We sell prank toys through gift shops and online, and our customers ask for a remote control spider that runs across the floor at its victim.
We already buy the handset; we need the spider itself, 100,000 a year.

1. Looks: a black, hairy, eight-legged spider with fangs and red eyes and a faint glow in the dark. From above, none of the works may show.
2. Size: leg tips at least 180 mm apart; the whole toy within 230 mm wide, 160 mm long and 80 mm high.
3. Mass: 180 g at most, with cells.
4. Control: it must obey our two-button 27.145 MHz handset, which sends RX-2 type code, from 5 m away. One button runs it straight ahead. The other turns it clockwise about a point under its own body. It stops when the button is released.
5. Speed: at least 0.25 m/s on hard indoor floors.
6. Legs: all eight must move while it runs, not all at once. Each tip should rise at least 10 mm, once a second or faster.
7. Rough play: a leg or a wheel that is held while it runs must do no damage. A hand may lean on its back with 50 N.
8. Power: two AA cells (IEC R6), 3 V, with a draw of 1.5 W at most at rated load. There must be an off switch.
9. Safety: EN 71 and EN 62115. The cells may be reached only with a tool, and the fastener must stay with the toy.
10. Cost: 5 dollars ex works, without handset and cells.

# The design

**What the brief asks in forces**

At 180 g the toy weighs 1.8 N. With a tenth of that as drag, it needs 0.18 N at the floor, or 1.4 N mm at a 16 mm wheel. The larger loads come from play: a held wheel, a held leg and a 50 N hand.

**Design decisions**

1. **Wheels carry it, and the legs only act.** Walking at 0.25 m/s in 30 mm steps would take 8 steps a second on legs strong enough to carry the toy. Hidden wheels give the speed, and the legs can be light and loose.

2. **Two buttons, so one motor.** Two motors, one a side, would steer well. The second adds 17 g, which the mass limit allows, but also another motor bridge and gear train, which would strain the cost aim. The handset has just two commands, and one reversible motor has two directions. A fixed driven axle with a castor that kinks in reverse would also use one motor, but it backs away in an arc instead of turning under its own body.

3. **The drive steers itself.** Two 16 mm wheels sit in a 23 mm pod under the head, which swivels 90 degrees between stops.
   - Only one wheel is driven. An upright pinion on the swivel axis meshes with crown teeth on its inner face.
   - The pinion pushes that wheel 2.4 mm off the swivel axis, and the floor pushes it 6.5 mm off, both turning the pod the same way. Reversing the motor swings the pod to the other stop.
   - There the wheels push the head sideways, and the toy turns about its two rear wheels, 57.5 mm behind. These spin separately, so they can run opposite ways.
   - No wire crosses the swivel.

4. **From 9,600 rpm to a slow scuttle.** A size 130 motor lies at the waist, above the cells. The stages are 10:30 (crown), 10:34 (spur) and 8:20 (pod), 25.5 to 1 in all.
   - Speed: 9,600 / 25.5 = 376 rpm, and 376 / 60 × π × 16 = 315 mm/s.
   - Torque: 0.7 N mm × 25.5 × 0.65 = 11.6 N mm at the wheel, against 1.4 needed.
   - Stall gives 58 N mm. Even with the whole 1.8 N on the driven tyre and a friction of 1, it slips at 14 N mm, so only a held wheel, or a hand that presses the toy down, stalls the motor.
   - Every mesh pairs nylon with acetal. The spur stages share one tooth pair, module 0.5 at 11 mm centres.

5. **Eight legs from one lobe.** Cranks and rods would add at least eight mouldings, and driven legs could lift the wheels off the floor. Instead each leg hangs on a level hinge, and a short inner lever reaches under a face cam round the pod's axis. One 2 mm lobe presses the levers down in turn, and weight brings the legs back.
   - Two more 10:34 stages give 118 to 1 from the motor, so the cam turns at 81 rpm, or 1.4 times a second.
   - With levers of 6.8 to 8.1 mm the legs lift 14 to 17 degrees. The front tips, 40 mm out, rise about 12 mm, and the hind tips about 21 mm.
   - The legs ask about 10 N mm of the cam. With half lost in the gears, that is 10 / 118 / 0.5 = 0.17 N mm at the motor.

6. **A held leg.** Two spring bars moulded into the cam lie in two of the twelve flutes of its gear. They click over at about 30 N mm, three times the running load. The bars bend 0.3 mm: strain 12 × 0.3 × 0.9 / 18² = 1 %, which acetal can repeat.

7. **A hand on the back.** Pressed at the top of the abdomen, 52 mm behind the swivel, 50 N puts 50 × 52 / 57.5 = 45 N on the rear wheels.
   - Each 2 mm rear pin takes 22.6 N. Over its full 8 mm length that is 22.6 × 8 / 4 / 0.785 = 58 MPa, or 127 MPa with all 50 N on one wheel, low for cold-drawn C10C, which yields at about 300 MPa. Ribs in the door pass the load to the cell bay.
   - Pressed over the head, all 50 N reaches the pod. The axle sees 25 N × 2.9 mm / 0.785 = 92 MPa, or 185 MPa at most on one wheel.
   - A nylon washer carries the pod's normal load. Two bumpers over its cheeks, 0.4 mm below the well's roof, keep the cheeks from spreading off the axle.

8. **Cells low, circuits behind the motor.** The two AA cells lie side by side in the abdomen, which keeps the weight low.
   - A brass bridge joins them in front, and two spring leaves press from behind.
   - A 48 × 19 mm board holds the receiver, decoder and motor bridge. A brass wire aerial loops above it and the motor.
   - A held wheel draws 3 V / 2.75 ohm = 1.1 A, and a resetting fuse trips by 1 A. Cells below 2.75 V may not trip it, and leave up to 1² × 2 ohm = 2 W in the motor, whose heating must be worked out.
   - Five 28 AWG wires join cells, switch, motor and board. The supply plug has three poles and is 7.8 mm wide, so it cannot enter the motor's 5.9 mm socket, where the cells would bypass the fuse.

9. **Hair without fabric.** The back is a smooth 1.2 mm ABS shell, flocked with 1.5 mm nylon fibre that carries glow pigment. Belly and legs have hair grooves cut into their moulds, which cost nothing per piece.

**Making 100,000 a year**

- Injection moulded: ABS for back, belly, door, chassis, eyes and slider; PP for legs; TPU for fangs, so that a knock bends them; acetal or PA6 for gears, cam, pod, gearbox cover and wheels. Back and belly part along the body seam, and the chassis under its deck, with 0.6 degrees of draft on ribs and bosses.
- Each leg shape serves both sides, so eight legs need four shapes.
- Tyre: natural rubber, compression moulded.
- Main shaft, axle and rear pins: cold formed C10C steel with rolled knurls. Turning each whole from bar would cost more at this volume.
- Contacts: stamped brass and spring steel. Aerial: bent wire. Motor pad: die-cut foam. Receiver board: FR4, etched and soldered.
- Bought: motor and its capacitor, switch, JST PH connectors, 13 tapping screws 2 × 8, two gear pins, shaft clip, nylon washer, captive M2 screw and nut, flock.

**Assembly, from the belly up**

1. Lay the door nut into the belly. Build the pod with shaft, wheels and axle, then clip it into the well.
2. Lay in the legs and the cam.
3. Fit gear pins, switch and contacts to the chassis, and screw it down over the legs.
4. Drop in the gears from above, then the motor; grease them and close the gearbox cover. The chassis' moulded dowels enter it before the shafts do.
5. Screw on the board, plug in the wires and trim the receiver.
6. Flock the back, add eyes and fangs, and screw it on from below.
7. Put in the cells and close the door, which carries the rear wheels.

For new cells, one cross-head screw frees the door, and the screw stays in it. Two screws from below free the back; the rear one is reached through the empty cell bay.

**Check against the brief**

1. Looks: met, but the glow is to be tested. Wheels, screws and switch are all underneath.
2. Size: met. The hind tips are 205 mm apart (180 asked), and the toy stands 208 × 144 × 68 mm (230 × 160 × 80 allowed). A hind leg lifted to its stop reaches about 72 mm.
3. Mass: estimated at 140 g with cells; to be tested by weighing.
4. Control: to be tested. Range depends on the trimmed receiver, the pod's swing on floor grip, and the stop on the bridge, which shorts the motor when the signal ends.
5. Speed: 0.32 m/s by calculation; to be tested on the floor.
6. Legs: 12 mm or more at 1.4 a second by calculation; to be tested. On new cells the weight of the legs holds them on the lobe with only about a tenth to spare; if they hop, the 84 degree lobe must be longer.
7. Rough play: to be tested. The steel passes by calculation; the moulded pod, door and back under 50 N, and the gear teeth at stall, are unproved until their stresses are worked out, and so is the stalled motor on weak cells until its heating is.
8. Power: 0.45 A × 3 V = 1.35 W at rated load, an estimate to be tested. The switch cuts all power.
9. Safety: the door needs a tool and keeps its screw. The standards are to be tested.
10. Cost: not costed; parts, moulding and assembly must be priced before release. One motor, shared leg shapes, common gear teeth and headed shafts serve it.

Still open:
- A long leg starts to bend at about 5 N at its tip, because slim legs look right. The drive pulls a held leg with 1.8 N at most; whether harder pulls may bend it is for the buyer to say.
- The axle's plain tip has only about 1.6 mm of seat in its cheek; the cheek's spread in a fall must be calculated.
- The gear mesh has little overlap left when all play adds up, so the moulded centres must keep within 0.23 mm of play.
- The chassis' front collars have 0.1 mm of play on the belly's bosses, so a few sets may bind; a tolerance sum must set their bore.
- The cam gear runs in plain ABS at 0.05 m/s. Unless a wear sum clears it, it needs an acetal bush.
- Some sharp inside corners need a radius before the moulds are cut, and mould shut-offs need watching in the first mouldings.

design.py (build123d, millimetres) builds the pieces and their assembly, and ends with product, the parts list, where each made piece names the folder of its shop programs. Its other words: bodies: what moves as one, the first standing still; joins: how the copies of a body hold; joints: a tree, each at 0 in the pose drawn; stops: copies that meet at the end of a range; couples: gears, screws, belts and cables; followers: pushed along until they touch; rolls: how it runs on the floor; cables: drawn only; order: each copy with the way it comes from, and how far; show: about six seconds of the product at work; along: threaded on before the wire is fixed; in_place: wound, tied or threaded where it sits; yearly: how many are made in a year; spec: the ratings, loads, sizes and flows of such a product; turn: leaves its place by turning; drives: what moves each axis. Part 1 of 3:

FILE: design.py
"""Remote control spider: one motor drives a swivelling wheel pod and a cam that lifts eight loose legs in turn."""

import functools
import math
import random
from bisect import bisect
from itertools import accumulate

from build123d import *

# The spider faces -y, and the origin lies on the floor under the pod's swivel.

DRAFT = 0.6
WALL = 1.4
LOW = (Align.CENTER, Align.CENTER, Align.MIN)
SIDES = (1, -1)

# Body: snout, head lobe, waist and abdomen
OUTLINE = [(-31.6, 2), (-31, 6), (-29.5, 9.5), (-27, 11.6), (-22, 17.3), (-16, 22), (-8, 25.6), (2, 27.2), (10, 26.6), (16, 24.8), (19, 24.2),
           (22, 25.4), (28, 30.2), (38, 35.8), (52, 38.6), (66, 36.4), (78, 29), (86, 19), (90, 8.5), (91, 2)]  # y, half width over the flock
CREST = [(-31.6, 20.5), (-31, 23.4), (-29.5, 26), (-27.6, 27.7), (-26, 31.5), (-22, 38), (-16, 43.4), (-11.5, 46.5), (-8, 45.9), (-4.5, 49), (-1.3, 48.4), (3, 50.9), (10, 50.6),
         (16, 48.8), (19, 48.6), (22, 52.5), (28, 58.5), (38, 64.5), (52, 68), (66, 66.2), (78, 58.6), (86, 47), (90, 35), (91, 27.5)]  # y, top of the flock, with two furrows over the head
KEEL = [(-31.6, 19), (-30.8, 18), (-29, 15.8), (-26, 14), (-22, 12.3), (-14, 8.5), (-6, 6.4), (0, 6), (8, 6.5), (14, 8), (19, 8.8), (24, 7.8), (30, 5.3),
        (38, 3.3), (48, 2.6), (58, 3), (68, 5), (76, 8.3), (83, 13.3), (87, 17.8), (89.4, 21.5), (90.2, 24), (91, 25)]  # y, underside
SEAM = [(-60, 19), (-26, 19), (-14, 21), (12, 21), (20, 23), (35, 29), (48, 32.5), (56, 32.5), (68, 32), (80, 29), (92, 25), (120, 25)]  # y, z
BACK_FULLNESS = [(-32, 2.4), (10, 2.6), (19, 2.3), (34, 2.15), (60, 2.25), (91, 2.15)]  # y, exponent of the section: 2 is an ellipse
BELLY_FULLNESS = [(-32, 1.8), (12, 1.8), (34, 2.15), (91, 2.2)]
SKIN_DRAFT = 3.5
STOCK_Z = {1: 12, -1: 40}  # back and belly are lofted on to these levels, and then cut at the seam
OVERHANG = 0.8  # the flock's mean depth, by which it stands out over the back and the belly's rim
BACK_WALL = 1.2
PILE = 1.1  # from the shortest tuft of the flock to the longest; its fibres are drawn in tufts
TUFT_PITCH = [(-32, 0.95), (15, 1.05), (50, 1.2), (91, 1.7)]  # y, pitch
GRAIN, HAIR = 0.45, (0.8, 2.4)  # the hair grain of belly and legs: its depth, and its pitch across and along
CROSS_GRAIN = (61, 68, 17)  # behind the wheels the grain runs across the door: from y, to y, half width
SPINNERET, SPINNERET_TIP_R = (71.5, 7.5, 4.4), 2.5  # y, radius, height; its tip is smooth
SEAM_LUGS_Y, SEAM_LUG = (38, 57, 72), (4.5, 1.5, 2.4)  # depth, thickness, rise past the seam

# Legs lie each in an upright plane. notch: its width and top in the back's rim; a row: out from the pivot, above the pivot, thickness
PIVOT_Z = 16
LEGS = {
    "Front leg": dict(pivot=(13.7, -17.8), heading=-52.5, lift=21, notch=(5, 22.4), rows=[
        (4.8, -0.2, 4.8), (6.6, -0.8, 5.6), (9, -0.2, 6.8), (11.8, 3.4, 7), (16.4, 12.5, 6.6), (20, 18, 7), (23.3, 20, 7.4), (27.2, 18.9, 6.2), (33, 13.8, 6.4),
        (37.2, 8.8, 7.4), (38.9, 6, 8.2), (39.2, 5.4, 6.2), (41.2, -1.5, 6), (40.4, -9.4, 4)]),
    "Second leg": dict(pivot=(21, -8.2), heading=-22, lift=30, notch=None, rows=[
        (4.8, -0.2, 4.8), (7, -0.3, 5.4), (9.5, -0.2, 5.8), (12.5, 1, 6.3), (16, 4, 6.4), (25, 12, 6.4), (33, 20, 6.4), (37, 22.8, 6.8), (39.4, 23.6, 7.6), (40, 23.7, 5.8),
        (50, 23, 6), (60, 20.2, 6.4), (68, 18, 7.1), (72, 16, 7.6), (72.4, 15.4, 6), (75.6, 7, 6), (79.5, -4.5, 5.2), (82.2, -13.2, 4.2)]),
    "Third leg": dict(pivot=(22.4, 3), heading=0.5, lift=30, notch=(5.8, 26.8), rows=[
        (4.8, 0.1, 4.8), (6.7, 0.8, 5.5), (9.4, 2.8, 5.8), (14.3, 7.8, 5.8), (21, 14.4, 6.4), (26, 19, 7.1), (30, 20.6, 7.7), (30.6, 20.8, 6), (42, 21.3, 6.3),
        (52, 20, 7), (58, 18.6, 7.6), (58.6, 18.1, 6.2), (66.6, 9.4, 6.8), (73, -0.8, 6), (79, -13.4, 3.8)]),
    "Hind leg": dict(pivot=(19.6, 12.7), heading=17, lift=20, notch=(5.2, 24.2), rows=[
        (4.8, 0.1, 4.8), (7, 0.9, 5.4), (10.4, 3.4, 5.7), (21, 15.2, 5.4), (30, 27, 6.6), (34.6, 32.4, 7.1), (37.2, 34.3, 7.6), (37.8, 34.6, 5.9), (46, 36.3, 6),
        (58, 34.5, 5.9), (68, 30.7, 6.8), (73, 28.6, 7.4), (76, 26.2, 7.6), (76.4, 25.6, 6), (81.5, 15, 5.7), (85.2, 2, 4.7), (86.8, -12.4, 3.3)]),
}
LEG_GROOVES, LEG_DASH = 14, 2  # round a leg; their pitch along it
LEG_FLAT = 0.9  # thickness across the plane, as a share of that in it
BLADE_T, BLADE_UNDER, BLADE_OVER = 3, 3, 2.6  # the leg's flat root: its thickness, and its depth under and over the pivot
ROOT_T, ROOT_FROM = 4, (-3.4, -2.4)  # it is thicker beyond this corner, and as strong there as the thigh
TRUNNION_D, TRUNNION_L, TRUNNION_ROOT_R = 3.6, 7.4, 0.3  # they bear 10 N at the tip, twice what bends the leg aside
NOSE_R = 1.2  # tip of the inner lever, under the cam
SOCKET_R, SOCKET_OUT, SOCKET_COLLAR = 6, 4.2, 1.7
CHEEK_IN, CHEEK_OUT, CHEEK_END = 2.2, 3.6, -4.4  # ribs that bear the trunnions, from the leg's plane and along it
MOUTH_W = 5.6  # of a socket, above the leg
RUN = 0.2  # play of moulded bearings, on the diameter

FANG_AT, FANG_HEADING, FANG_PEG_D = (8.6, -27.5, 19), -85, 3.4
FANG_TANG_AT, FANG_TANG_D, FANG_TANG_L = -2.4, 2.2, 3.8  # it stands up from the peg's inner end
FANG_ROWS = [(3.6, 0, 2.8), (5, 0.8, 3.9), (7, 3.4, 4.4), (8.8, 6.6, 4.4), (10.6, 8.2, 4.3), (11.2, 8.3, 3.4), (13, 8, 3.3), (16, 6.2, 3), (18.8, 3.9, 2.2)]
EYE_AT, EYE_D, EYE_L = (3.6, -28.8, 20.5), 2.6, 3.8
GLUE = 0.1

# Well and pod
WELL_D, WELL_BORE, WELL_RIM_Z, WELL_ROOF_Z = 27.4, 24.8, 4, 19
WHEEL_D, WHEEL_W, WHEEL_X = 16, 3.2, 6.8
AXLE_Z = WHEEL_D / 2
TYRE_SEAT_D, TYRE_BORE, TYRE_W = 13, 12.6, 2.6
SEAT_RIBS, SEAT_RIB, SEAT_LIP = (-40, -20, 0, 20, 40), (0.8, 0.2), 0.5  # ribs under the tyre: angles on each side; radius, height. The lip beside it
POD_D, POD_ROOF_Z, POD_TOP_Z = 23, 16.6, 18
POD_CHEEK_X, POD_CHEEK_T, POD_CHEEK_W, POD_BAR_Y, POD_BAR_L = 8.7, 2, 7, (9, 10.3), 9
BUMPER_R, BUMPER_SPAN, BUMPER_GAP = (10.6, POD_D / 2), 50, 0.4  # over each cheek: in a fall they meet the well's roof before the cheeks spread off the axle
NECK_D, NECK_TOP_Z, SLEEVE_D, SLEEVE_ROOF_Z, SLEEVE_TOP_Z = 5, 26.3, 8, 26.6, 27.8
SWIVEL = 90  # between the stops
LUG_R, LUG_FROM, LUG_TO = (8, 10), 80, 100
SHAFT_D = 2
PRESS_D = 1.98  # for pins, and for fine knurls, whose ridges (2.08) carry the torque while the hub stretches by 1 %
SEAT_D, FREE_D = 2.05, 2.1  # holes in which 2 mm steel stands, and runs
LEAD_IN = 0.5
SHAFT_Z, SHAFT_HEAD, SHAFT_FLATS = (10.5, 37.6), (3.2, 0.6), 1.5  # from its head to its top; the journal is as thick as the flats
CLIP, CLIP_Z, GROOVE_W = (1.5, 4, 0.4), SLEEVE_TOP_Z + 0.05, 0.45  # DIN 6799: groove, outside, thickness
AXLE_L, AXLE_HEAD, AXLE_POINT = 2 * (POD_CHEEK_X + POD_CHEEK_T), (3.8, 0.6), 0.4
WHEEL_HUB_D, WHEEL_HUB_X = 4.4, (1.8, 8.6)  # it stands out past the crown's teeth, so that a forked anvil backs it while the axle is pressed in
AXLE_JOURNAL_D = 2.8  # under the head: its hole lets the knurl pass, and its shoulder meets the hub and sets the mesh

# Gears: teeth and profile shift
MODULE, POD_MODULE, BACKLASH = 0.5, 0.6, 0.1
PINION, GEAR = (10, 0.3), (34, -0.3)  # of all three spur stages, which keep a contact ratio of 1 with 0.23 of play; the motor has the same pinion
CROWN_TEETH = 30
POD_PINION, WHEEL_TEETH, POD_PINION_L = (8, 0.3), 20, 5.7
SHROUD = (5.4, 0.9)  # a half shroud at the pod pinion's upper end, which ties its teeth together
WHEEL_DISC_D, CROWN_DISC_D = 14.4, 17.4
CENTRES, LAY_ANGLE = MODULE * (PINION[0] + GEAR[0]) / 2, 160
CROWN_AT, LAY_AT = (0, CENTRES), (CENTRES * math.cos(math.radians(LAY_ANGLE)), CENTRES * math.sin(math.radians(LAY_ANGLE)))
GEAR_W = 2
LAY_Z = (26.2, 29.2)  # underside of the pinion, of the wheel
MAIN_Z = (29.1, 32.1)
CROWN_Z = (31.6, 34.6)
GEAR_PIN_L, LAY_PIN_Z, CROWN_PIN_Z = 12, 23.3, 27.8
CAM_GEAR_Z, CAM_JOURNAL_D, CAM_GEAR_BORE = (26.1, 29), 11.4, 8.6  # it runs in the chassis, like the lay gear, and clears the belly's sleeve

# Leg cam, which turns at 81 rpm (89 on new cells)
CAM_TRACK_R, CAM_TRACK_W, CAM_TRACK_Z, CAM_WEB_Z, CAM_WEB_TOP = 15.7, 2, 17.6, 20.9, 22.2
CAM_RING_R, CAM_SEAT_Z = (13.2, 14), 19.6  # a ring that bears up against the deck; the step that centres it on the well
# The lobe lifts a leg by 14 to 17 degrees. On new cells its crest asks 100 rad/s2 of a hind leg and 120 of the others; their weight gives 111, and 134 or more, so they stay on it
LOBE_H, LOBE_SPAN, LOBE_CREST = 2, 84, 0.8  # crest: its share of the span
# Slip clutch: two spring bars of the cam lie in the gear's flutes. The legs ask 10 N mm; one that is held makes it click over at 30, with 1 % of strain in the bars
FLUTES, FLUTE_R, FLUTE_FOOT = 12, (5.25, 5.6), 0.3  # radius of root and crest; width at the root, with flanks of 45 degrees
BAR_L, BAR_T, BAR_GAP = 18, 0.9, 1.1

# Motor size 130, lying at the waist
MOTOR_Y, MOTOR_Z = 23, 39
MOTOR_D, MOTOR_FLATS, MOTOR_L, MOTOR_CAP = 20.1, 15.1, 25, 5
MOTOR_BOSS, MOTOR_BOSS_H, MOTOR_SHAFT_L, MOTOR_TABS, MOTOR_TAB_X = 6.1, 1.6, 9, 3, 6.6
MOTOR_PINION_L = 6  # pressed on flush with the shaft's end
SADDLE_W, SADDLE_R = 8.6, MOTOR_BOSS / 2 + 0.02  # chassis and cover close round the motor's boss
PAD, PAD_R, PAD_GAP = (6, 12, 3), 1, 2  # foam between the can and the strap, squeezed by a third

# Chassis: leg retainer, gearbox and bay for two IEC R6 (AA) cells of 14.5 x 50.5 at most
DECK_Z, DECK_R = 22.5, 23.7
DECK_TOP = DECK_Z + WALL
DECK_RIB = (17, 1.2, 6)  # over each leg: length, thickness, height
GEAR_ROOM_R, COVER_Z, HOOD_Z, TUNNEL_Z = 9.3, 34.6, 37.5, 42.6
CELL_D, CELL_L, CELL_X, CELL_Y, CELL_Z = 14.3, 50.3, 7.35, 26, 21.1
BAY_X, BAY_Y, BAY_WALL = 14.8, (24.8, 79.2), 1.2
BAY_RIM_Z, BAY_END_Z, BAY_ROOF_Z = 13.8, 18.5, 28.5
BAY_TOP, BAY_SIDES_Y = BAY_ROOF_Z + BAY_WALL, (31, 70)  # the sides reach down to the door over that stretch
FINGER_GAP_Y = (37, 53)  # in one side, to lift a cell out
CRADLE_Y, STRAP_Y, TUNNEL_Y = (33, 42.2), (28, 42), 13.5  # ribs under the motor, strap over it, front of the room for its pinion
DOWELS, DOWEL_D, DOWEL_L = [(10.4, -3.8), (-13, 25.3)], 2.4, 6  # they enter the cover before the shafts do
DOWEL_HOLE_D, DOWEL_SLOT = DOWEL_D + RUN / 2, 0.4  # the front one locates the cover; the rear one's hole is a slot, longer by so much
PIN_STEADY_D = SHAFT_D + RUN  # the chassis places the gear pins, and these holes in the cover steady their tips
HUB_D, CORE_D = 4.2, 2  # bosses for the gear pins; cores under the tall posts
STRIP_T, LEAF_W, BRIDGE_R, SPRING_R = 0.4, 4.5, 1.2, 2.4
PIP_D, PIP_H = 1.2, CELL_Y - BAY_Y[0] - STRIP_T  # 0.8 high: an R6 cell's negative end may lie 0.5 inside its jacket
BRIDGE_PEG, BRIDGE_W, BRIDGE_Y, BRIDGE_END_Z, PEG_D, PEG_HOLE_D = (12, 29.4), 28, (27.6, 31.2), 18.6, 1.6, 1.7
WIRE_D, WIRE_HOLE_D, WIRE_HOLE_X = 0.9, 1, 3  # 28 AWG
SPRING_SCREW_Y, SPRING_FOOT_Z, SPRING_FOOT = 82.8, 37.5, (8.4, 4.2)  # foot: across, along
KNEE_ANGLE, KNEE_LEGS = 40, (3.5, 6.6)  # a V that reaches into a sunk terminal; its lower leg is a ramp that ends behind the longest cell even when free
SPRING_FREE, SPRING_WINDOW_L = 7.5, 5.6  # degrees that the leaf leans further toward its cell when free: 2.5 N on the shortest cell (49.2), 6 N on the longest
BOARD, BOARD_R, BOARD_Y, BOARD_Z, BOARD_HOLE, BOARD_HOLE_D = (48, 19, 1), 1.5, 61, 35, (20.5, 3.5), 2.2
SOCKETS = {"supply": (13.5, 6), "motor": (0, -6)}  # JST PH, on the board
POLES, POLE_PITCH = {"supply": 3, "motor": 2}, 2  # the supply's plug has an empty middle pole, and is too wide for the motor's socket
POLE_SPAN = {name: (poles - 1) * POLE_PITCH for name, poles in POLES.items()}
SOCKET_BODY, PLUG_TOP = (3.9, 4.5, 6), 8  # body: length beyond the poles' span, width, height
AERIAL_PAD, AERIAL_HOLE_D, AERIAL_D, AERIAL_RISE, AERIAL_KNEE_R, AERIAL_LOOP = (-21.5, -7), 1, 0.8, 19.5, 2, (18, 290)  # loop: radius, angle

# Screws: 2 mm, for plastics
SCREW_D, PILOT_D, CLEAR_D, BOSS_D, HEAD_ROOM_D = 2, 1.6, 2.3, 4.4, 4.6
SCREW_L, PILOT_ROOM = 8, 0.6  # the hole goes so much deeper than the tip
CHASSIS_SCREWS = [(s * x, y) for x, y in ((7.1, -19.4), (23, 57)) for s in SIDES]
COVER_SCREWS, COVER_EAR = [(2.5, -11.7), (14, 37), (-14, 37)], 2.4
FRONT_SCREW, REAR_SCREW = (0, -21.5, 24), (0, 74.8, 47)  # where the back's bosses stand
TUBE_D = 7.2

# Door
DOOR_SCREW, DOOR_HEAD_Z = (0, 20, 11.5), 8.7  # where the door meets the belly; the seat of the screw's head
# The screw is captive: its thread is run through a tapped hole in the door, in which its waist then lies loose
DOOR_SCREW_L, DOOR_THREAD_L, WAIST_D, DOOR_TAP_L = 6, 2.2, 1.5, 1.6
NUT_AF, NUT_H, NUT_Z = 4, 1.6, 12.7  # ISO 4032 M2, in a pocket of the belly under the chassis
DOOR_EDGE = [(15, 25.3), (18.6, 36), (20.3, 47), (19.8, 57), (17.6, 69), (14.6, 79.4)]
DOOR_GAP, DOOR_TIP_Y, DOOR_REAR_Y = 0.2, 23.4, 77
DOOR_RIBS_Y, TONGUE_W = (34, 67), 6
STRINGER_X, STRINGER_T, STRINGER_Z = 10.8, 1.1, 10.6  # ribs along the door, beside the wheels
LABEL, LABEL_H = (25.6, 13, 45.3), 0.15  # across, along, y; how far it stands out
DOME_AT, DOME_R, BLISTER_R = (10.3, 35, 7.6), 4.6, 3.1
REAR_WHEEL_D, REAR_WHEEL_W, REAR_WHEEL_X, REAR_WHEEL_Y, REAR_PIN_L = 13, 2.6, 13.5, 57.5, 8
SWITCH_AT, SWITCH_BODY, SWITCH_LEVER, SWITCH_TRAVEL, SWITCH_PITCH = (19.8, 45, 25.5), (12.7, 6.9, 8), (4, 3, 4), 4, 4.7
CRUSH_R, CRUSH = 0.5, 0.03  # ribs that grip the switch in its pocket
KNOB, KNOB_X, KNOB_Z, SLIDER_Z = 3.4, 17.2, 3.8, 12.2


def smooth(table, at, column=1):
    """A column of the table, on a curve through its rows that never overshoots them."""
    k = min(max(bisect([row[0] for row in table], at) - 1, 0), len(table) - 2)
    rate = lambda i: (table[i + 1][column] - table[i][column]) / (table[i + 1][0] - table[i][0])
    ends = []
    for i in (k, k + 1):
        p, q = rate(max(i - 1, 0)), rate(min(i, len(table) - 2))
        ends.append(2 * p * q / (p + q) if p * q > 0 else 0)
    h = table[k + 1][0] - table[k][0]
    t = min(max((at - table[k][0]) / h, 0), 1)
    return (1 + 2 * t) * (1 - t) ** 2 * table[k][column] + t * t * (3 - 2 * t) * table[k + 1][column] + t * (1 - t) * h * ((1 - t) * ends[0] - t * ends[1])


def seam_z(y):
    k = bisect([row[0] for row in SEAM], y) - 1
    (y0, z0), (y1, z1) = SEAM[k:k + 2]
    return z0 + (z1 - z0) * (y - y0) / (y1 - y0)


def inset_value(table, y, inset, way):
    """The table's curve at y, moved inward by inset; way is 1 if outward is up the scale."""
    turns = [math.radians(a) for a in range(-90, 91, 10)]
    moved = [way * smooth(table, y + inset * math.sin(t)) - inset * math.cos(t) for t in turns]
    return way * (min(moved) if inset >= 0 else max(moved))


def arch(side, y, inset, count):
    """Points at even steps over the back (side 1) or the belly (-1) at y, from 1 past the seam."""
    rim = inset + (OVERHANG if side < 0 else 0)
    half = max(inset_value(OUTLINE, y, rim, 1), 1)
    base = seam_z(y) - side
    high = max(side * (inset_value(CREST if side > 0 else KEEL, y, inset, side) - base), 1.5)
    power = 2 / smooth(BACK_FULLNESS if side > 0 else BELLY_FULLNESS, y)
    steep = min(math.hypot(1, (smooth(OUTLINE, y + 1) - smooth(OUTLINE, y - 1)) / 2), 3)
    lean = min(math.tan(math.radians(SKIN_DRAFT)) * high * steep, 0.4 * half)
    fine = []
    for k in range(301):
        across, rise = math.cos(k * math.pi / 300), abs(math.sin(k * math.pi / 300)) ** power
        fine.append(((half - lean * rise * abs(across) ** 0.5) * math.copysign(abs(across) ** power, across), high * rise))
    run = [0, *accumulate(math.dist(a, b) for a, b in zip(fine, fine[1:]))]
    points = []
    for k in range(count):
        i = min(bisect(run, run[-1] * k / (count - 1)) - 1, 299)
        (x0, z0), (x1, z1), step = fine[i], fine[i + 1], run[i + 1] - run[i]
        t = (run[-1] * k / (count - 1) - run[i]) / step
        x, z = x0 + (x1 - x0) * t, base + side * (z0 + (z1 - z0) * t)
        if side < 0:
            z -= SPINNERET[2] * max(1 - math.hypot(x, y - SPINNERET[0], 1) / SPINNERET[1], 0) ** 1.3
        points.append(Vector(x, y, z))
    return points


def stations(side, inset, pitch):
    """The y of sections that lie pitch(y) apart along the body's skin."""
    rim = max(inset + (OVERHANG if side < 0 else 0), 0)
    first, last = OUTLINE[0][0] + rim + 0.1, OUTLINE[-1][0] - rim - 0.1
    fine = [first + (last - first) * k / 2400 for k in range(2401)]
    edge = [(y, inset_value(OUTLINE, y, rim, 1), inset_value(CREST if side > 0 else KEEL, y, inset, side)) for y in fine]
    run = [0, *accumulate(math.hypot(b[0] - a[0], max(abs(b[1] - a[1]), abs(b[2] - a[2]))) / pitch(a[0]) for a, b in zip(edge, edge[1:]))]
    rows = round(run[-1])
    return sorted({fine[bisect(run, run[-1] * k / rows)] for k in range(1, rows)} | {first, last})


def ripple(points):
    """A smooth curve from the first point to the last, which follows those between without overshooting."""
    return Edge.make_bspline(points, [0] * 3 + list(range(len(points) - 2)) + [len(points) - 3] * 3, 3)


def skirted(side, points):
    return [Vector(points[0].X, points[0].Y, STOCK_Z[side]), *points, Vector(points[-1].X, points[-1].Y, STOCK_Z[side])]


def footprint(sections):
    return Face(Wire.make_polygon([points[0] for points in sections] + [points[-1] for points in reversed(sections)]))


@functools.cache
def body(side, inset=0.0):
    """The smooth solid back (side 1) or belly (-1), inset from the outside."""
    sections = [skirted(side, arch(side, y, inset, 41)) for y in stations(side, inset, lambda y: 2.4)]
    wires = [Wire([ripple(points[1:-1]), *Wire.make_polygon(points[-2:] + points[:2], close=False).edges()]) for points in sections]
    return Solid.make_loft(wires, ruled=True)


def texture(sections):
    """The faces of a loft through sections of points: the flock's tufts, or the grooves that are sunk into a mould."""
    patches = [sections[0], sections[-1]]
    for a, b in zip(sections, sections[1:]):
        i = j = 0
        while i + j < len(a) + len(b) - 2:
            if (i + 0.5 + 0.1 * (-1) ** i) / (len(a) - 1) < (j + 0.5) / (len(b) - 1):
                patches.append((a[i], a[i + 1], b[j]))
                i += 1
            else:
                patches.append((a[i], b[j + 1], b[j]))
                j += 1
    return [Face(Wire.make_polygon(corners)) for corners in patches]


def skin(sections):
    return [*texture(sections), footprint(sections)]


def shelled(side, outside, room):
    """The solid between the faces of an outside and a room within it, which both end flat at the stock's level."""
    at_end = lambda face: abs(face.position_at(0.5, 0.5).Z - STOCK_Z[side]) < 0.001
    walls, ends = [], []
    for face in [*outside, *room.faces()]:
        (ends if at_end(face) else walls).append(face)
    rim, mouth = ends
    return Solid(Shell([*walls, Face(rim.outer_wire(), [mouth.outer_wire()])]))


def ring_of(side, y, pitch):
    """The section at y with a point at each pitch, and the skin's outward normal at those between its ends."""
    rough = arch(side, y, 0, 21)
    count = 2 * max(round(sum((b - a).length for a, b in zip(rough, rough[1:])) / pitch / 2), 2) + 1
    ring, ahead = arch(side, y, 0, count), arch(side, y - math.copysign(0.05, y), 0, count)
    return ring, {k: (ring[k + 1] - ring[k - 1]).cross(ahead[k] - ring[k]).normalized() * math.copysign(1, side * y) for k in range(1, count - 1)}


def relief(y, pitch, height):
    """The belly's section at y, standing out by height(number, x). Points move along the mould's pull only, so nothing is undercut."""
    ring, normals = ring_of(-1, y, pitch)
    for k, normal in normals.items():
        room = abs(ring[k].Z - ring[0].Z) / 3
        ring[k] -= Vector(0, 0, max(min(height(k - len(ring) // 2, ring[k].X) / max(abs(normal.Z), 0.4), room), -room))
    return ring


def flock_skin():
    """Sections of the flock, whose tufts stand square to the back."""
    dice, rings = random.Random(1), []
    pitch = lambda y: smooth(TUFT_PITCH, y)
    rows = stations(1, 0, pitch)
    for y in rows:
        ring, normals = ring_of(1, y, pitch(y))
        if rows[0] < y < rows[-1]:
            for k, normal in normals.items():
                ring[k] += normal * PILE * (dice.random() ** 1.4 - 0.38)
        rings.append(skirted(1, ring))
    return rings


def groove(number, dice):
    """How far the hair grain stands out: every other line is a groove, broken into short dashes."""
    return GRAIN * (dice.uniform(-0.9, -0.6) if number % 2 and dice.random() < 0.65 else dice.uniform(-0.1, 0.4))


@functools.cache
def belly_skin():
    """Sections of the belly, with grooves that run across the head and the door's rear and along the abdomen, and none under the label."""
    dice, rings = random.Random(1), []
    crossed = lambda x, y: CROSS_GRAIN[0] < y < CROSS_GRAIN[1] and abs(x) < CROSS_GRAIN[2]
    dash = lambda line, along: groove(line, random.Random(1000 * line + int(along // HAIR[1]) + 500))
    for row, y in enumerate(stations(-1, 0, lambda y: HAIR[y > DOOR_SCREW[1] and not crossed(0, y)])):
        lengthwise = y > DOOR_SCREW[1]

        def height(k, x):
            if abs(y - LABEL[2]) < LABEL[1] / 2 + HAIR[1] and abs(x) < LABEL[0] / 2 + HAIR[0]:
                return -0.15
            if math.hypot(x, y - SPINNERET[0]) < SPINNERET_TIP_R:
                return 0
            if crossed(0, y):
                return dash(row, x) if crossed(x, y) else dash(k, y)
            return groove(k if lengthwise else row, dice)

        rings.append(skirted(-1, relief(y, HAIR[not lengthwise], height)))
    return rings


def past_seam(side):
    """All that lies above (side 1) or below (-1) the seam."""
    with BuildPart() as half:
        with BuildSketch(Plane.YZ):
            Polygon(*SEAM[::side], *[(SEAM[-1][0], side * 120), (SEAM[0][0], side * 120)][::side], align=None)
        extrude(amount=80, both=True)
    return half.part


def belly_z(x, y, inset=0.0):
    """Height of the belly's surface over the point x, y."""
    return min(arch(-1, y, inset, 201), key=lambda point: abs(point.X - x)).Z


def limb_sections(rows, pitch):
    """Centre, heading and radius at each pitch along rows (x, y, thickness), and on round the tip."""
    run = [0, *accumulate(math.dist(a[:2], b[:2]) for a, b in zip(rows, rows[1:]))]
    table = [(s, *row) for s, row in zip(run, rows)]
    centre = lambda s: Vector(smooth(table, s, 1), smooth(table, s, 2))
    steps = [a + (b - a) * k / n for a, b in zip(run, run[1:]) for n in [max(round((b - a) / pitch), 1)] for k in range(n)] + [run[-1]]
    reach = max(row[2] for row in rows) * 0.6
    sections = [(centre(s), (centre(s + min(reach, s + 0.5)) - centre(s - reach)).normalized(), smooth(table, s, 3) / 2) for s in steps]
    end, way, radius = sections[-1]
    return sections + [(end + way * radius * math.sin(t), way, radius * math.cos(t)) for t in map(math.radians, (20, 40, 60, 78))]


def hairy_limb(rows):
    """A round limb with hair grooves, which are shallower beside the parting and fade at the tip."""
    dice, rings = random.Random(1), []
    sections = limb_sections(rows, LEG_DASH)
    for row, (at, way, radius) in enumerate(sections):
        rings.append([])
        for k in range(2 * LEG_GROOVES):
            across, up = polar(1, 180 * k / LEG_GROOVES)
            out = groove(k, dice) * min(0.3 + 1.6 * abs(up), 1.25) * min(radius / 3, 1) if 0 < row < len(sections) - 4 else 0
            rings[-1].append(at + Vector(-way.Y, way.X) * (radius + out) * across + Vector(0, 0, (radius * LEG_FLAT + out) * up))
    return Solid(Shell(texture([ring + ring[:1] for ring in rings])))


def drafted(sketch, z0, z1, draft=DRAFT):
    """The outline at z0, drawn to z1 and narrowing on the way."""
    face = Pos(0, 0, z0) * sketch.face()
    if face.normal_at().Z * (z1 - z0) < 0:
        face = -face
    way = Vector(0, 0, z1 - z0)
    return Solid.extrude_taper(face, way, draft) if draft else Solid.extrude(face, way)


def rib(x0, x1, y0, y1, z0, z1, draft=DRAFT):
    with BuildSketch() as outline:
        with Locations(((x0 + x1) / 2, (y0 + y1) / 2)):
            Rectangle(abs(x1 - x0), abs(y1 - y0))
    return drafted(outline.sketch, z0, z1, draft)


def over_slope(x, y, z, degrees):
    """What is cut off a rib along x to slope its top down through that point."""
    return Pos(x, y, z) * Rot(Y=degrees) * rib(-25, 8, -2, 2, 0, 10, 0)


def post(at, d, z0, z1, draft=DRAFT):
    """A round boss or hole from z0 to z1, where it is narrowest and d across."""
    base = Plane((at[0], at[1], z0), z_dir=(0, 0, z1 - z0))
    if not draft:
        return Solid.make_cylinder(d / 2, abs(z1 - z0), base)
    return Solid.make_cone(d / 2 + abs(z1 - z0) * math.tan(math.radians(draft)), d / 2, abs(z1 - z0), base)


def pilot(at, z0, z1, cored=0):
    """A hole for a screw, with a lead-in at its mouth z0, and cored out so much further at a smaller size."""
    mouth = Plane((at[0], at[1], z0), z_dir=(0, 0, z1 - z0))
    core = [post(at, PILOT_D - 0.4, z0, z1 + math.copysign(cored, z1 - z0))] if cored else []
    return post(at, PILOT_D - 0.06, z0, z1) + [Solid.make_cone(PILOT_D / 2 + 0.3, PILOT_D / 2 - 0.1, 0.4, mouth), *core]


def lead_in(at, d, z, way, size=LEAD_IN):
    """The countersink of a hole d across that opens at z and runs on up (way 1) or down (-1)."""
    return Solid.make_cone(d / 2 + size, d / 2 - 0.1, size + 0.1, Plane((at[0], at[1], z), z_dir=(0, 0, way)))


def peg(at, d, z0, z1):
    """It is d across at its foot z0, and pointed."""
    top = d - 2 * (z1 - z0 - 2 * LEAD_IN) * math.tan(math.radians(DRAFT))
    return post(at, top, z0, z1 - 2 * LEAD_IN) + Solid.make_cone(top / 2, top / 2 - 0.4, 2 * LEAD_IN, Plane((at[0], at[1], z1 - 2 * LEAD_IN)))


def trough(radius, top, u0, u1, lean=1.5):
    """A prism along x with a round bottom about the x axis and sides that open up to the height top; below the axis if top is negative."""
    with BuildPart() as prism:
        with BuildSketch(Plane.YZ.offset(u0)):
            wide = radius + abs(top) * math.tan(math.radians(lean))
            with BuildLine():
                ThreePointArc((-radius, 0), (0, -math.copysign(radius, top)), (radius, 0))
                Polyline((radius, 0), (wide, top), (-wide, top), (-radius, 0))
            make_face()
        extrude(amount=u1 - u0, dir=(1, 0, 0))
    return prism.part


def sector(radii, a0, a1):
    with BuildSketch() as ring:
        Circle(radii[1])
        Circle(radii[0], mode=Mode.SUBTRACT)
        Polygon((0, 0), *[polar(2 * radii[1], a0 + (a1 - a0) * k / 3) for k in range(4)], align=None, mode=Mode.INTERSECT)
    return ring.sketch


def polar(radius, degrees):
    return radius * math.cos(math.radians(degrees)), radius * math.sin(math.radians(degrees))


def hip(name, side):
    """A leg's pivot: x out along the leg, z up."""
    x, y = LEGS[name]["pivot"]
    return Pos(side * x, y, PIVOT_Z) * Rot(Z=90 + side * (LEGS[name]["heading"] - 90))


def hips():
    return [hip(name, side) for name in LEGS for side in SIDES]


def nose(name):
    """Centre of the lever's nose, from the pivot: it lies under the cam's track."""
    (x, y), (ux, uy) = LEGS[name]["pivot"], polar(1, LEGS[name]["heading"])
    along = x * ux + y * uy
    return math.sqrt(CAM_TRACK_R ** 2 - (x * x + y * y - along ** 2)) - along, CAM_TRACK_Z - 0.02 - NOSE_R - PIVOT_Z


def door_outline(gap=0.0):
    edge = [(x + gap, y + gap * ((y > 70) - (y < 30))) for x, y in DOOR_EDGE]
    other = [(-x, y) for x, y in edge]
    with BuildSketch() as outline:
        with BuildLine():
            Spline(*edge)
            ThreePointArc(edge[-1], (0, DOOR_REAR_Y + gap), other[-1])
            Spline(*other)
            Polyline(other[0], (-TUBE_D / 2, DOOR_TIP_Y - gap), (TUBE_D / 2, DOOR_TIP_Y - gap), edge[0])
        make_face()
    return outline.sketch


def door_tip(gap=0.0):
    with BuildSketch() as tip:
        with Locations((0, DOOR_SCREW[1] + 3)):
            SlotCenterToCenter(6, TUBE_D + 0.6 + 2 * gap, rotation=90)
    return tip.sketch


def sockets(inset=0.0):
    """The eight arched sockets of the belly, inset from their outside."""
    if inset:
        one = trough(SOCKET_R - inset, 8, -6 - inset, SOCKET_OUT - inset - 0.5)
    else:
        grooved = [Vector(-6, *polar(SOCKET_R + 0.1 - GRAIN * (k % 2) * (3 < k < 21), -7.5 * k)) for k in range(25)]
        outline = Face(Wire.make_polygon([*grooved, grooved[-1] + Vector(0, -0.3, 10), grooved[0] + Vector(0, 0.3, 10)]))
        one = Solid.extrude(outline, (6 + SOCKET_OUT - SOCKET_COLLAR, 0, 0)) + trough(SOCKET_R - 0.5, 10, -4, SOCKET_OUT)
    return [at * Rot(Y=2) * one for at in hips()]


def back_openings():
    """Notches in the back's rim for legs, fangs and eyes."""
    legs = [hip(name, side) * Pos(0, 0, top - wide / 2 - PIVOT_Z) * trough(wide / 2, -10, 0.5, 9)
            for name in LEGS if LEGS[name]["notch"] for wide, top in [LEGS[name]["notch"]] for side in SIDES]
    fangs = [fang_seat(side) for side in SIDES]
    eyes = [Pos(side * EYE_AT[0], *EYE_AT[1:]) * Rot(Z=-90) * trough((EYE_D + GLUE) / 2, -4, -1, 5) for side in SIDES]
    return legs + fangs + eyes


def fang_place(side):
    return Pos(side * FANG_AT[0], *FANG_AT[1:]) * Rot(Z=90 + side * (FANG_HEADING - 90))


def fang_seat(side):
    return fang_place(side) * Solid.make_cylinder((FANG_PEG_D + RUN / 2) / 2, 10, Plane.YZ.offset(FANG_TANG_AT - FANG_TANG_D / 2 - 0.4))


def back_room():
    """The inside of the back, with bosses for the two body screws and sockets for the fangs' tangs"""
    tang, mouth = (FANG_TANG_AT, 0), FANG_PEG_D / 2 + 0.2
    with BuildPart() as room:
        add(body(1, OVERHANG + BACK_WALL))
        add([post(screw, BOSS_D, screw[2] + 22, screw[2]) for screw in (FRONT_SCREW, REAR_SCREW)], mode=Mode.SUBTRACT)
        add([fang_place(side) * post(tang, FANG_TANG_D + 1.9, 14, mouth) for side in SIDES], mode=Mode.SUBTRACT)
        add([pilot(screw, screw[2], screw[2] + SCREW_L - WALL + PILOT_ROOM, 3.6) for screw in (FRONT_SCREW, REAR_SCREW)])
        add([fang_place(side) * post(tang, FANG_TANG_D - 0.2, mouth - 0.5, FANG_TANG_L + 0.3, 0) for side in SIDES])
    return room.part


def trimmed(blank):
    """Cut off at the seam, and notched."""
    with BuildPart() as waste:
        add([past_seam(-1), *back_openings()])
    return blank - waste.part


def back_outside():
    with BuildPart() as outside:
        add(body(1, OVERHANG))
    return outside.part


def make_back():
    """A smooth shell, which is flocked outside."""
    return trimmed(shelled(1, back_outside().faces(), back_room()))


def make_flock():
    """Nylon fibres, shot on to wet glue on the back with its rim and seats masked."""
    return trimmed(shelled(1, skin(flock_skin()), back_outside()))


def belly_hollows():
    """The well and the pod's bore, the head room of the front screw, the door's seat and the hole for its screw, all open downward."""
    return [post((0, 0), WELL_BORE - 0.3, WELL_RIM_Z - 1, WELL_ROOF_Z), post((0, 0), NECK_D, WELL_ROOF_Z - 1, SLEEVE_ROOF_Z),
            post(FRONT_SCREW, HEAD_ROOM_D, 5, FRONT_SCREW[2] - WALL), drafted(door_tip(DOOR_GAP), 0, DOOR_SCREW[2], 0), post(DOOR_SCREW, CLEAR_D, DOOR_SCREW[2] - 1, NUT_Z, 0)]


def leg_bearing(tie):
    """Two cheeks with a notch for a leg's trunnions; the one on the side of tie (1, -1, or 0 for none) is tied to the boss beside it"""
    with BuildPart() as bearing:
        add([rib(CHEEK_END, SOCKET_OUT - 1, side * CHEEK_IN, side * CHEEK_OUT, -5.5, 3.2) for side in SIDES])
        if tie:
            add(rib(CHEEK_END + 0.2, -1.2, tie * (CHEEK_OUT - 0.4), tie * (CHEEK_OUT + 1.4), -5.5, 2))
        add(Rot(Z=90) * trough((TRUNNION_D + RUN) / 2, 4, -TRUNNION_L / 2 - 0.3, TRUNNION_L / 2 + 0.3), mode=Mode.SUBTRACT)
    return bearing.part


def well():
    """The well's wall and roof, with a rim that centres the cam, and the sleeve that bears the pod"""
    roof_top, rim_top, rim_r = WELL_ROOF_Z + WALL, CAM_WEB_Z - 0.2, WELL_D / 2 - 0.1
    with BuildPart() as stock:
        with BuildSketch(Plane.XZ):
            Polygon((0, WELL_RIM_Z), (WELL_D / 2 + 0.1, WELL_RIM_Z), (rim_r, rim_top - 0.3), (rim_r - 0.3, rim_top), (rim_r - 1.2, rim_top), (rim_r - 1.5, roof_top),
                    (SLEEVE_D / 2, roof_top), (SLEEVE_D / 2 - 0.07, SLEEVE_TOP_Z), (0, SLEEVE_TOP_Z), align=None)
        revolve()
    return stock.part


def nut_pocket():
    with BuildSketch() as hexagon:
        with Locations(DOOR_SCREW[:2]):
            RegularPolygon((NUT_AF + 0.1) / 2, 6, major_radius=False)
    return drafted(hexagon.sketch, NUT_Z, NUT_Z + NUT_H + 1, 0) + lead_in(DOOR_SCREW, NUT_AF + 0.3, NUT_Z + NUT_H, -1, 0.4)


def belly_fittings():
    """What stands inside the belly"""
    fittings = [well(), *[post(at, BOSS_D, 5, DECK_Z) for at in CHASSIS_SCREWS],
                post(FRONT_SCREW, TUBE_D, 5, FRONT_SCREW[2] + 1), post(DOOR_SCREW, TUBE_D + 0.9 + 2 * WALL, 5, DOOR_SCREW[2] + WALL),
                post(DOOR_SCREW, TUBE_D, DOOR_SCREW[2], NUT_Z + NUT_H)]
    fittings += [hip(name, side) * leg_bearing(-side * (name == "Front leg")) for name in LEGS for side in SIDES]
    x, ends = SWITCH_AT[0], [SWITCH_AT[1] + end * (SWITCH_BODY[0] / 2 - 0.2) for end in SIDES]
    fittings += [rib(x + 1.2, x + 4.2, y - 0.7, y + 0.7, 5, SWITCH_AT[2] - SWITCH_BODY[2]) for y in ends]  # ribs under the switch
    fittings.append(rib(x + 1.2, x + 2.5, *ends, 5, SLIDER_Z - 0.3))  # rail that keeps the slider on the lever
    for name in LEGS:  # pads that end each leg's lift
        tip = Vector(*nose(name)).rotate(Axis.Z, LEGS[name]["lift"])
        fittings += [hip(name, side) * rib(tip.X - 3.4, tip.X + 1, -0.9, 0.9, -9, tip.Y - NOSE_R) for side in SIDES]
    return fittings


def belly_openings():
    """The door's opening, the legs' slots and the fangs' seats, all open upward."""
    with BuildPart() as slot:
        add(rib(1, 9, -CHEEK_IN - 0.08, CHEEK_IN + 0.08, 8, -BLADE_UNDER))
        add(Pos(0, 0, 3.4) * trough(MOUTH_W / 2, 6, 1.7, 9))
    return [drafted(door_outline(DOOR_GAP), 0, DECK_Z, 0), *[at * slot.part for at in hips()], *[fang_seat(side) for side in SIDES]]


def belly_holes():
    """Holes for the front screw and the main shaft, and the slot for the pod's stop lug"""
    return [post(FRONT_SCREW, CLEAR_D, 20, 30, 0), post((0, 0), SHAFT_D + 0.7, SLEEVE_ROOF_Z - 1, SLEEVE_TOP_Z + 1, 0),
            drafted(sector((LUG_R[0] - 0.4, LUG_R[1] + 0.4), LUG_FROM, LUG_TO + SWIVEL), WELL_ROOF_Z - 1, CAM_WEB_Z, 0)]


def belly_room():
    """The inside of the belly and its sockets, round all that stands there."""
    with BuildPart() as room:
        add([body(-1, WALL), *sockets(WALL)])
        add(belly_fittings(), mode=Mode.SUBTRACT)
        add([nut_pocket(), post(FRONT_SCREW, BOSS_D + RUN, FRONT_SCREW[2] + 2, FRONT_SCREW[2]), *[pilot(at, DECK_Z, DECK_TOP - SCREW_L - PILOT_ROOM, 3.8 * (at[1] > 0)) for at in CHASSIS_SCREWS]])
    return room.part


def belly_outside():
    """The solid belly, with its sockets and the well's rim."""
    return Solid(Shell(skin(belly_skin()))).fuse(*sockets(), post((0, 0), WELL_D, 12, WELL_RIM_Z))


def above_rim():
    """All that lies over the belly's rim, but for the bosses that stand higher."""
    tall = [((0, 0), SLEEVE_D), (FRONT_SCREW, TUBE_D), *[(at, BOSS_D) for at in CHASSIS_SCREWS[:2]]]
    return past_seam(1) - [post(at, d + 1, PIVOT_Z, SLEEVE_TOP_Z + 1, 0) for at, d in tall]

def seam_lugs():
    """Ribs inside the belly's flanks that rise past the seam and back the back's rim; the middle pair is tied to the chassis' bosses"""
    (deep, thick, rise), (boss_x, boss_y) = SEAM_LUG, CHASSIS_SCREWS[2]
    with BuildPart() as lugs:
        for y in SEAM_LUGS_Y:
            x, z = inset_value(OUTLINE, y, OVERHANG + WALL, 1), seam_z(y)
            add(rib(x - deep, x + 2, y - thick / 2, y + thick / 2, z - 14.5, z + rise) - over_slope(x - 0.7, y, z + rise, 50))
        add(rib(boss_x + 1.5, boss_x + 14, boss_y - thick / 2, boss_y + thick / 2, 9, DECK_Z - 1.6))
        add(body(-1, WALL - 0.2), mode=Mode.INTERSECT)
        add(past_seam(1) - body(1, OVERHANG + BACK_WALL + RUN), mode=Mode.SUBTRACT)
        mirror(about=Plane.YZ)
    return lugs.part


def make_belly():
    with BuildPart() as waste:
        add([above_rim(), *belly_hollows(), *belly_openings(), *belly_holes()])
    return shelled(-1, belly_outside().faces(), belly_room()) - waste.part + seam_lugs()


def door_hollow():
    return post(DOOR_SCREW, HEAD_ROOM_D, 0, DOOR_HEAD_Z)


def rear_pin_hole(side):
    return Solid.make_cylinder(PRESS_D / 2, 30, Plane((side * (REAR_WHEEL_X - REAR_PIN_L / 2), REAR_WHEEL_Y, REAR_WHEEL_D / 2), z_dir=(side, 0, 0)))


def tongue_profile():
    """y, z of the tongue that hooks over the belly behind the door"""
    y = DOOR_REAR_Y + DOOR_GAP
    root, tip = (belly_z(TONGUE_W / 2, at, WALL) + 0.06 for at in (y, y + 2.4))
    feet = [(at, belly_z(0, at, WALL) - 0.2) for at in (y - 2.4, y - 0.08)]
    return [*feet, (y - 0.08, root - 0.06), (y + 2.4, tip), (y + 2.3, tip + 1.2), (y - 2, root + 0.8)]


def door_domes(radius):
    return [Pos(side * DOME_AT[0], *DOME_AT[1:]) * Rot(Y=-90) * Solid.make_sphere(radius) for side in SIDES]


def make_door():
    wheels = [(side * REAR_WHEEL_X, REAR_WHEEL_Y, REAR_WHEEL_D / 2) for side in SIDES]
    sections = [skirted(-1, [point for point in points[1:-1] if abs(point.X) < 22.5]) for points in belly_skin() if DOOR_SCREW[1] - 6 < points[0].Y < DOOR_EDGE[-1][1] + 2]
    blisters = [Pos(x + end * 2, y, z) * Rot(Y=-90) * Solid.make_sphere(BLISTER_R) for x, y, z in wheels for end in SIDES]  # over both ends of the pins
    label = body(-1, -LABEL_H) & rib(-LABEL[0] / 2, LABEL[0] / 2, LABEL[2] - LABEL[1] / 2, LABEL[2] + LABEL[1] / 2, 0, 8, 0)
    slot = (SWITCH_TRAVEL + KNOB) / 2 + 0.5
    web_y = SWITCH_AT[1] + slot + 0.05
    with BuildPart() as tongue:
        with BuildSketch(Plane.YZ):
            Polygon(*tongue_profile(), align=None)
        extrude(amount=TONGUE_W / 2, both=True)
    with BuildPart() as waste:
        add([body(-1, WALL), *door_domes(DOME_R - WALL)])
        add([*[rib(-22, 22, y - 0.65, y + 0.65, 2, BAY_RIM_Z) for y in DOOR_RIBS_Y],  # hold the cells and bear on the bay
             *[rib(x - 5, x + 5, y - 2.3, y + 2.3, 2, z + 2.3) for x, y, z in wheels],  # lugs for the pins
             *[rib(side * (BAY_X + 0.25), side * (BAY_X + 1.7), REAR_WHEEL_Y - 2.2, REAR_WHEEL_Y + 2.2, 2, BAY_RIM_Z) for side in SIDES],  # pass the wheels' load to the bay
             *[rib(side * STRINGER_X - STRINGER_T / 2, side * STRINGER_X + STRINGER_T / 2, DOOR_RIBS_Y[0], DOOR_REAR_Y, 2, STRINGER_Z) for side in SIDES],
             rib(STRINGER_X, 22, web_y, web_y + STRINGER_T, 2, STRINGER_Z),  # backs the neck between the knob's notch and the wheel's slot
             post(DOOR_SCREW, TUBE_D - 0.3, 5, DOOR_SCREW[2])], mode=Mode.SUBTRACT)
        add([*[rib(x - REAR_WHEEL_W / 2 - 0.2, x + REAR_WHEEL_W / 2 + 0.2, y - z - 0.6, y + z + 0.6, 9, 0) for x, y, z in wheels],
             *[rear_pin_hole(side) for side in SIDES], door_hollow(), post(DOOR_SCREW, SCREW_D, 5, 15, 0), post(DOOR_SCREW, CLEAR_D, DOOR_HEAD_Z + DOOR_TAP_L, 15, 0),
             rib(KNOB_X - KNOB / 2 - 0.5, 25, SWITCH_AT[1] - slot, SWITCH_AT[1] + slot, 0, 12, 0)])  # notch for the knob
    outside = Solid(Shell(skin(sections))).fuse(label, *door_domes(DOME_R), *blisters, post(DOOR_SCREW, TUBE_D, DOOR_SCREW[2] - 1.9, 6.4))
    with BuildPart() as stock:
        add(drafted(door_outline() + door_tip(), 0, DECK_Z - 2, 0))
        add(waste.part, mode=Mode.SUBTRACT)
    return (outside & stock.part) + tongue.part


def make_leg(name):
    """It lies in the xy plane with its pivot at the origin, and serves both sides."""
    (u, v), (out, up, _) = nose(name), LEGS[name]["rows"][1]
    with BuildPart() as leg:
        with BuildSketch() as blade:
            Polygon((u, v - NOSE_R), (0, -BLADE_UNDER), (SOCKET_OUT + 0.4, -BLADE_UNDER), (out + 0.8, up - 0.7), (out + 0.4, up + 0.9), (SOCKET_OUT + 0.6, BLADE_OVER),
                    (0, BLADE_OVER), (u, v + 0.4), align=None)
            with Locations((u, v)):
                Circle(NOSE_R)
        extrude(amount=BLADE_T / 2, both=True)
        with BuildSketch():
            add(blade.sketch)
            with Locations(ROOT_FROM):
                Rectangle(20, 10, align=Align.MIN, mode=Mode.INTERSECT)
        extrude(amount=ROOT_T / 2, both=True)
        Cylinder(TRUNNION_D / 2, TRUNNION_L)
        rims = lambda z: [e for e in leg.edges().filter_by(GeomType.CIRCLE) if abs(abs(e.arc_center.Z) - z) < 0.01]
        fillet(rims(ROOT_T / 2), TRUNNION_ROOT_R)
        chamfer(rims(TRUNNION_L / 2), 0.3)
    return leg.part + hairy_limb(LEGS[name]["rows"])


def make_front_leg():
    return make_leg("Front leg")


def make_second_leg():
    return make_leg("Second leg")


def make_third_leg():
    return make_leg("Third leg")


def make_hind_leg():
    return make_leg("Hind leg")


def make_fang():
    """Soft, so that a knock bends it. Its tang sticks in the back, and the belly shuts its peg in."""
    heel = FANG_TANG_AT - FANG_TANG_D / 2 - 0.2
    with BuildPart() as fang:
        with BuildSketch(Plane.YZ.offset(heel)):
            Circle(FANG_PEG_D / 2)
        extrude(amount=FANG_ROWS[0][0] + 0.8 - heel)
        with Locations((FANG_TANG_AT, 0)):
            Cylinder(FANG_TANG_D / 2, FANG_TANG_L, rotation=(-90, 0, 0), align=LOW)
        chamfer(fang.edges().group_by(Axis.Y)[-1], 0.3)
        add(Solid.make_loft([Wire.make_circle(radius, Plane(at, x_dir=(-way.Y, way.X, 0), z_dir=way)) for at, way, radius in limb_sections(FANG_ROWS, 0.8)], ruled=True))
    return fang.part


def make_eye():
    with BuildPart() as eye:
        Cylinder(EYE_D / 2, EYE_L, align=LOW)
        fillet(eye.edges().sort_by(Axis.Z)[-1], EYE_D / 2 - 0.1)
    return eye.part


def involute(angle):
    return math.tan(angle) - angle


def half_tooth(module, gear, radius):
    """Half the angle that a 20 degree involute tooth takes up at that radius."""
    teeth, shift = gear
    pressure = math.radians(20)
    base = module * teeth / 2 * math.cos(pressure)
    thick = module * (math.pi / 2 + 2 * shift * math.tan(pressure)) - BACKLASH / 2
    return thick / (module * teeth) + involute(pressure) - involute(math.acos(min(base / radius, 1)))


def spur(module, gear, z0, z1):
    """A spur gear from z0 to z1, with a tooth on +x."""
    teeth, shift = gear
    pitch = module * teeth / 2
    root, tip = pitch - module * (1.2 - shift), pitch + module * (1 + shift)
    while 2 * tip * half_tooth(module, gear, tip) < 0.26 * module:
        tip -= 0.01
    foot = max(pitch * math.cos(math.radians(20)), root + 0.05)
    flank = lambda radius, side: polar(radius, side * math.degrees(half_tooth(module, gear, radius)))
    with BuildSketch() as tooth:
        with BuildLine():
            for side in SIDES:
                Spline(*[flank(foot + (tip - foot) * k, side) for k in (0, 0.15, 0.4, 0.7, 1)])
            Line(flank(tip, 1), flank(tip, -1))
            Polyline(flank(foot, 1), flank(root - 0.2, 1), flank(root - 0.2, -1), flank(foot, -1))
        make_face()
    with BuildPart() as wheel:
        with BuildSketch(Plane.XY.offset(z0)):
            Circle(root)
            with PolarLocations(0, teeth):
                add(tooth.sketch)
        extrude(amount=z1 - z0)
    return wheel.part


def crown_depth(module, pinion):
    return module * (1.15 + pinion[1])


def crown_teeth(module, teeth, pinion, z):
    """Face gear teeth that stand up about the pitch plane z, one on +x; at each radius they are the rack that suits the pinion."""
    pitch, sections = module * pinion[0] / 2, []
    top, bottom = 0.85 * module * (1 - pinion[1]), -crown_depth(module, pinion) - 0.05
    for share in (0.97, 1.05, 1.15):
        rolling = pitch * share
        slope = math.tan(math.acos(math.cos(math.radians(20)) / share))
        half = lambda height: rolling * (math.pi / pinion[0] - half_tooth(module, pinion, rolling)) + (pitch - height - rolling) * slope - BACKLASH / 2
        radius = module * teeth / 2 * share
        corners = [(half(bottom), bottom), (half(top), top), (-half(top), top), (-half(bottom), bottom)]
        sections.append(Wire.make_polygon([(radius, y, z + height) for y, height in corners]))
    tooth = Solid.make_loft(sections, ruled=True)
    return [Rot(Z=360 * k / teeth) * tooth for k in range(teeth)]


def bore(d, z0, z1):
    """A hole along z for a steel pin, with a lead-in at both ends."""
    with BuildPart() as hole:
        with BuildSketch(Plane.XZ):
            Polygon((0, z0), (d / 2 + 0.15, z0), (d / 2, z0 + 0.3), (d / 2, z1 - 0.3), (d / 2 + 0.15, z1), (0, z1), align=None)
        revolve()
    return hole.part


def pressed_bore(length):
    """A hole for a knurl that comes from below."""
    return post((0, 0), PRESS_D, 0, length, 0) + lead_in((0, 0), PRESS_D, 0, 1, 0.3)


def make_motor_pinion():
    with BuildPart() as pinion:
        add(spur(MODULE, PINION, 0, MOTOR_PINION_L))
        add(pressed_bore(MOTOR_PINION_L), mode=Mode.SUBTRACT)
    return pinion.part


def make_crown_gear():
    plane, top = MOTOR_Z - MODULE * PINION[0] / 2, HOOD_Z - 0.3
    with BuildPart() as gear:
        add(spur(MODULE, PINION, *CROWN_Z))
        add(post((0, 0), CROWN_DISC_D, CROWN_Z[1], plane - crown_depth(MODULE, PINION), 0))
        add([post((0, 0), HUB_D, CROWN_Z[1], top, 0), *crown_teeth(MODULE, CROWN_TEETH, PINION, plane)])
        add(bore(FREE_D, CROWN_Z[0], top), mode=Mode.SUBTRACT)
    return gear.part


def double_gear(heights, hole):
    with BuildPart() as gear:
        add(spur(MODULE, PINION, *heights))
        add(spur(MODULE, GEAR, heights[1], heights[1] + GEAR_W))
        add(hole, mode=Mode.SUBTRACT)
    return gear.part


def make_main_gear():
    """It slips on to the main shaft's flats, and the cover keeps it there."""
    hole = bore(SEAT_D, MAIN_Z[0], MAIN_Z[1] + GEAR_W) & Box(2 * SHAFT_D, SHAFT_FLATS + SEAT_D - SHAFT_D, COVER_Z, align=LOW)
    return double_gear(MAIN_Z, hole)


def make_lay_gear():
    return double_gear(LAY_Z, bore(FREE_D, LAY_Z[0], LAY_Z[1] + GEAR_W))


def flute(root, crest):
    """Corners of a flute of the clutch on +y, or of the tooth that lies in it, between two distances from the axis."""
    half = lambda y: FLUTE_FOOT / 2 + y - FLUTE_R[0]
    return (-half(root), root), (half(root), root), (half(crest), crest), (-half(crest), crest)


def make_cam_gear():
    """It rests on the chassis' collar, and its fluted end reaches down between the cam's spring bars"""
    foot, step = CAM_WEB_Z - 0.3, DECK_Z
    with BuildPart() as gear:
        with BuildSketch(Plane.XY.offset(foot)):
            Circle(FLUTE_R[1])
        extrude(amount=step - foot)
        chamfer(gear.edges().sort_by(Axis.Z)[0], 0.3)
        with BuildSketch(Plane.XY.offset(foot)):
            with PolarLocations(0, FLUTES):
                Polygon(*flute(FLUTE_R[0], FLUTE_R[1] + 0.1), align=None)
        extrude(amount=step - foot, mode=Mode.SUBTRACT)
        add([post((0, 0), CAM_JOURNAL_D, CAM_GEAR_Z[0], step), spur(MODULE, GEAR, *CAM_GEAR_Z)])
        add(post((0, 0), CAM_GEAR_BORE - 0.1, foot, CAM_GEAR_Z[1]), mode=Mode.SUBTRACT)
    return gear.part


def lobe_height(share):
    """Of the lobe, at that share of the way from its top to its end: one parabola over the crest, and one at the foot."""
    return LOBE_H * (1 - share ** 2 / LOBE_CREST if share < LOBE_CREST else (1 - share) ** 2 / (1 - LOBE_CREST))


def make_leg_cam():
    """A face cam. The legs' weight holds their levers up against its track, and its one lobe presses them down in turn"""
    inner, outer, seat = CAM_TRACK_R - CAM_TRACK_W / 2, CAM_TRACK_R + CAM_TRACK_W / 2, WELL_D / 2 + 0.05
    lobe, bar = [], FLUTE_R[1] + 0.1
    for k in range(-15, 16):
        low = CAM_TRACK_Z + 0.02 - lobe_height(abs(k) / 15)
        corners = [(inner + 0.06, low), (outer - 0.06, low), (outer - 0.03, CAM_TRACK_Z + 0.5), (inner + 0.03, CAM_TRACK_Z + 0.5)]
        lobe.append(Wire.make_polygon([(*polar(r, 90 + LOBE_SPAN * k / 30), z) for r, z in corners]))
    with BuildPart() as cam:
        with BuildSketch(Plane.XZ):
            Polygon((0, CAM_WEB_Z), (seat, CAM_WEB_Z), (seat, CAM_SEAT_Z + 0.4), (seat + 0.4, CAM_SEAT_Z), (inner - 0.02, CAM_SEAT_Z), (inner, CAM_TRACK_Z), (outer, CAM_TRACK_Z),
                    (outer + 0.05, CAM_WEB_TOP), (CAM_RING_R[1] + 0.2, CAM_WEB_TOP), (CAM_RING_R[1], DECK_Z - 0.05), (CAM_RING_R[0], DECK_Z - 0.05),
                    (CAM_RING_R[0] - 0.2, CAM_WEB_TOP), (0, CAM_WEB_TOP), align=None)
        revolve()
        add(Solid.make_loft(lobe))
        with BuildSketch(Plane.XY.offset(CAM_WEB_Z)):
            RectangleRounded(BAR_L, 2 * bar, BAR_GAP / 2)
            with PolarLocations(0, 2):
                Polygon(*flute(FLUTE_R[0] + 0.05, bar), align=None, mode=Mode.SUBTRACT)
            with GridLocations(0, 2 * (bar + BAR_T) + BAR_GAP, 1, 2):
                SlotOverall(BAR_L, BAR_GAP)
        extrude(amount=CAM_WEB_TOP - CAM_WEB_Z, mode=Mode.SUBTRACT)
    return cam.part


def axle_hole(side):
    """On the crown wheel's side (1) it bears the axle's journal, and on the other its tip."""
    d = FREE_D + (AXLE_JOURNAL_D - SHAFT_D) * (side > 0)
    return Solid.make_cylinder(d / 2, 30, Plane((side * (POD_CHEEK_X - 0.5), 0, AXLE_Z), z_dir=(side, 0, 0)))
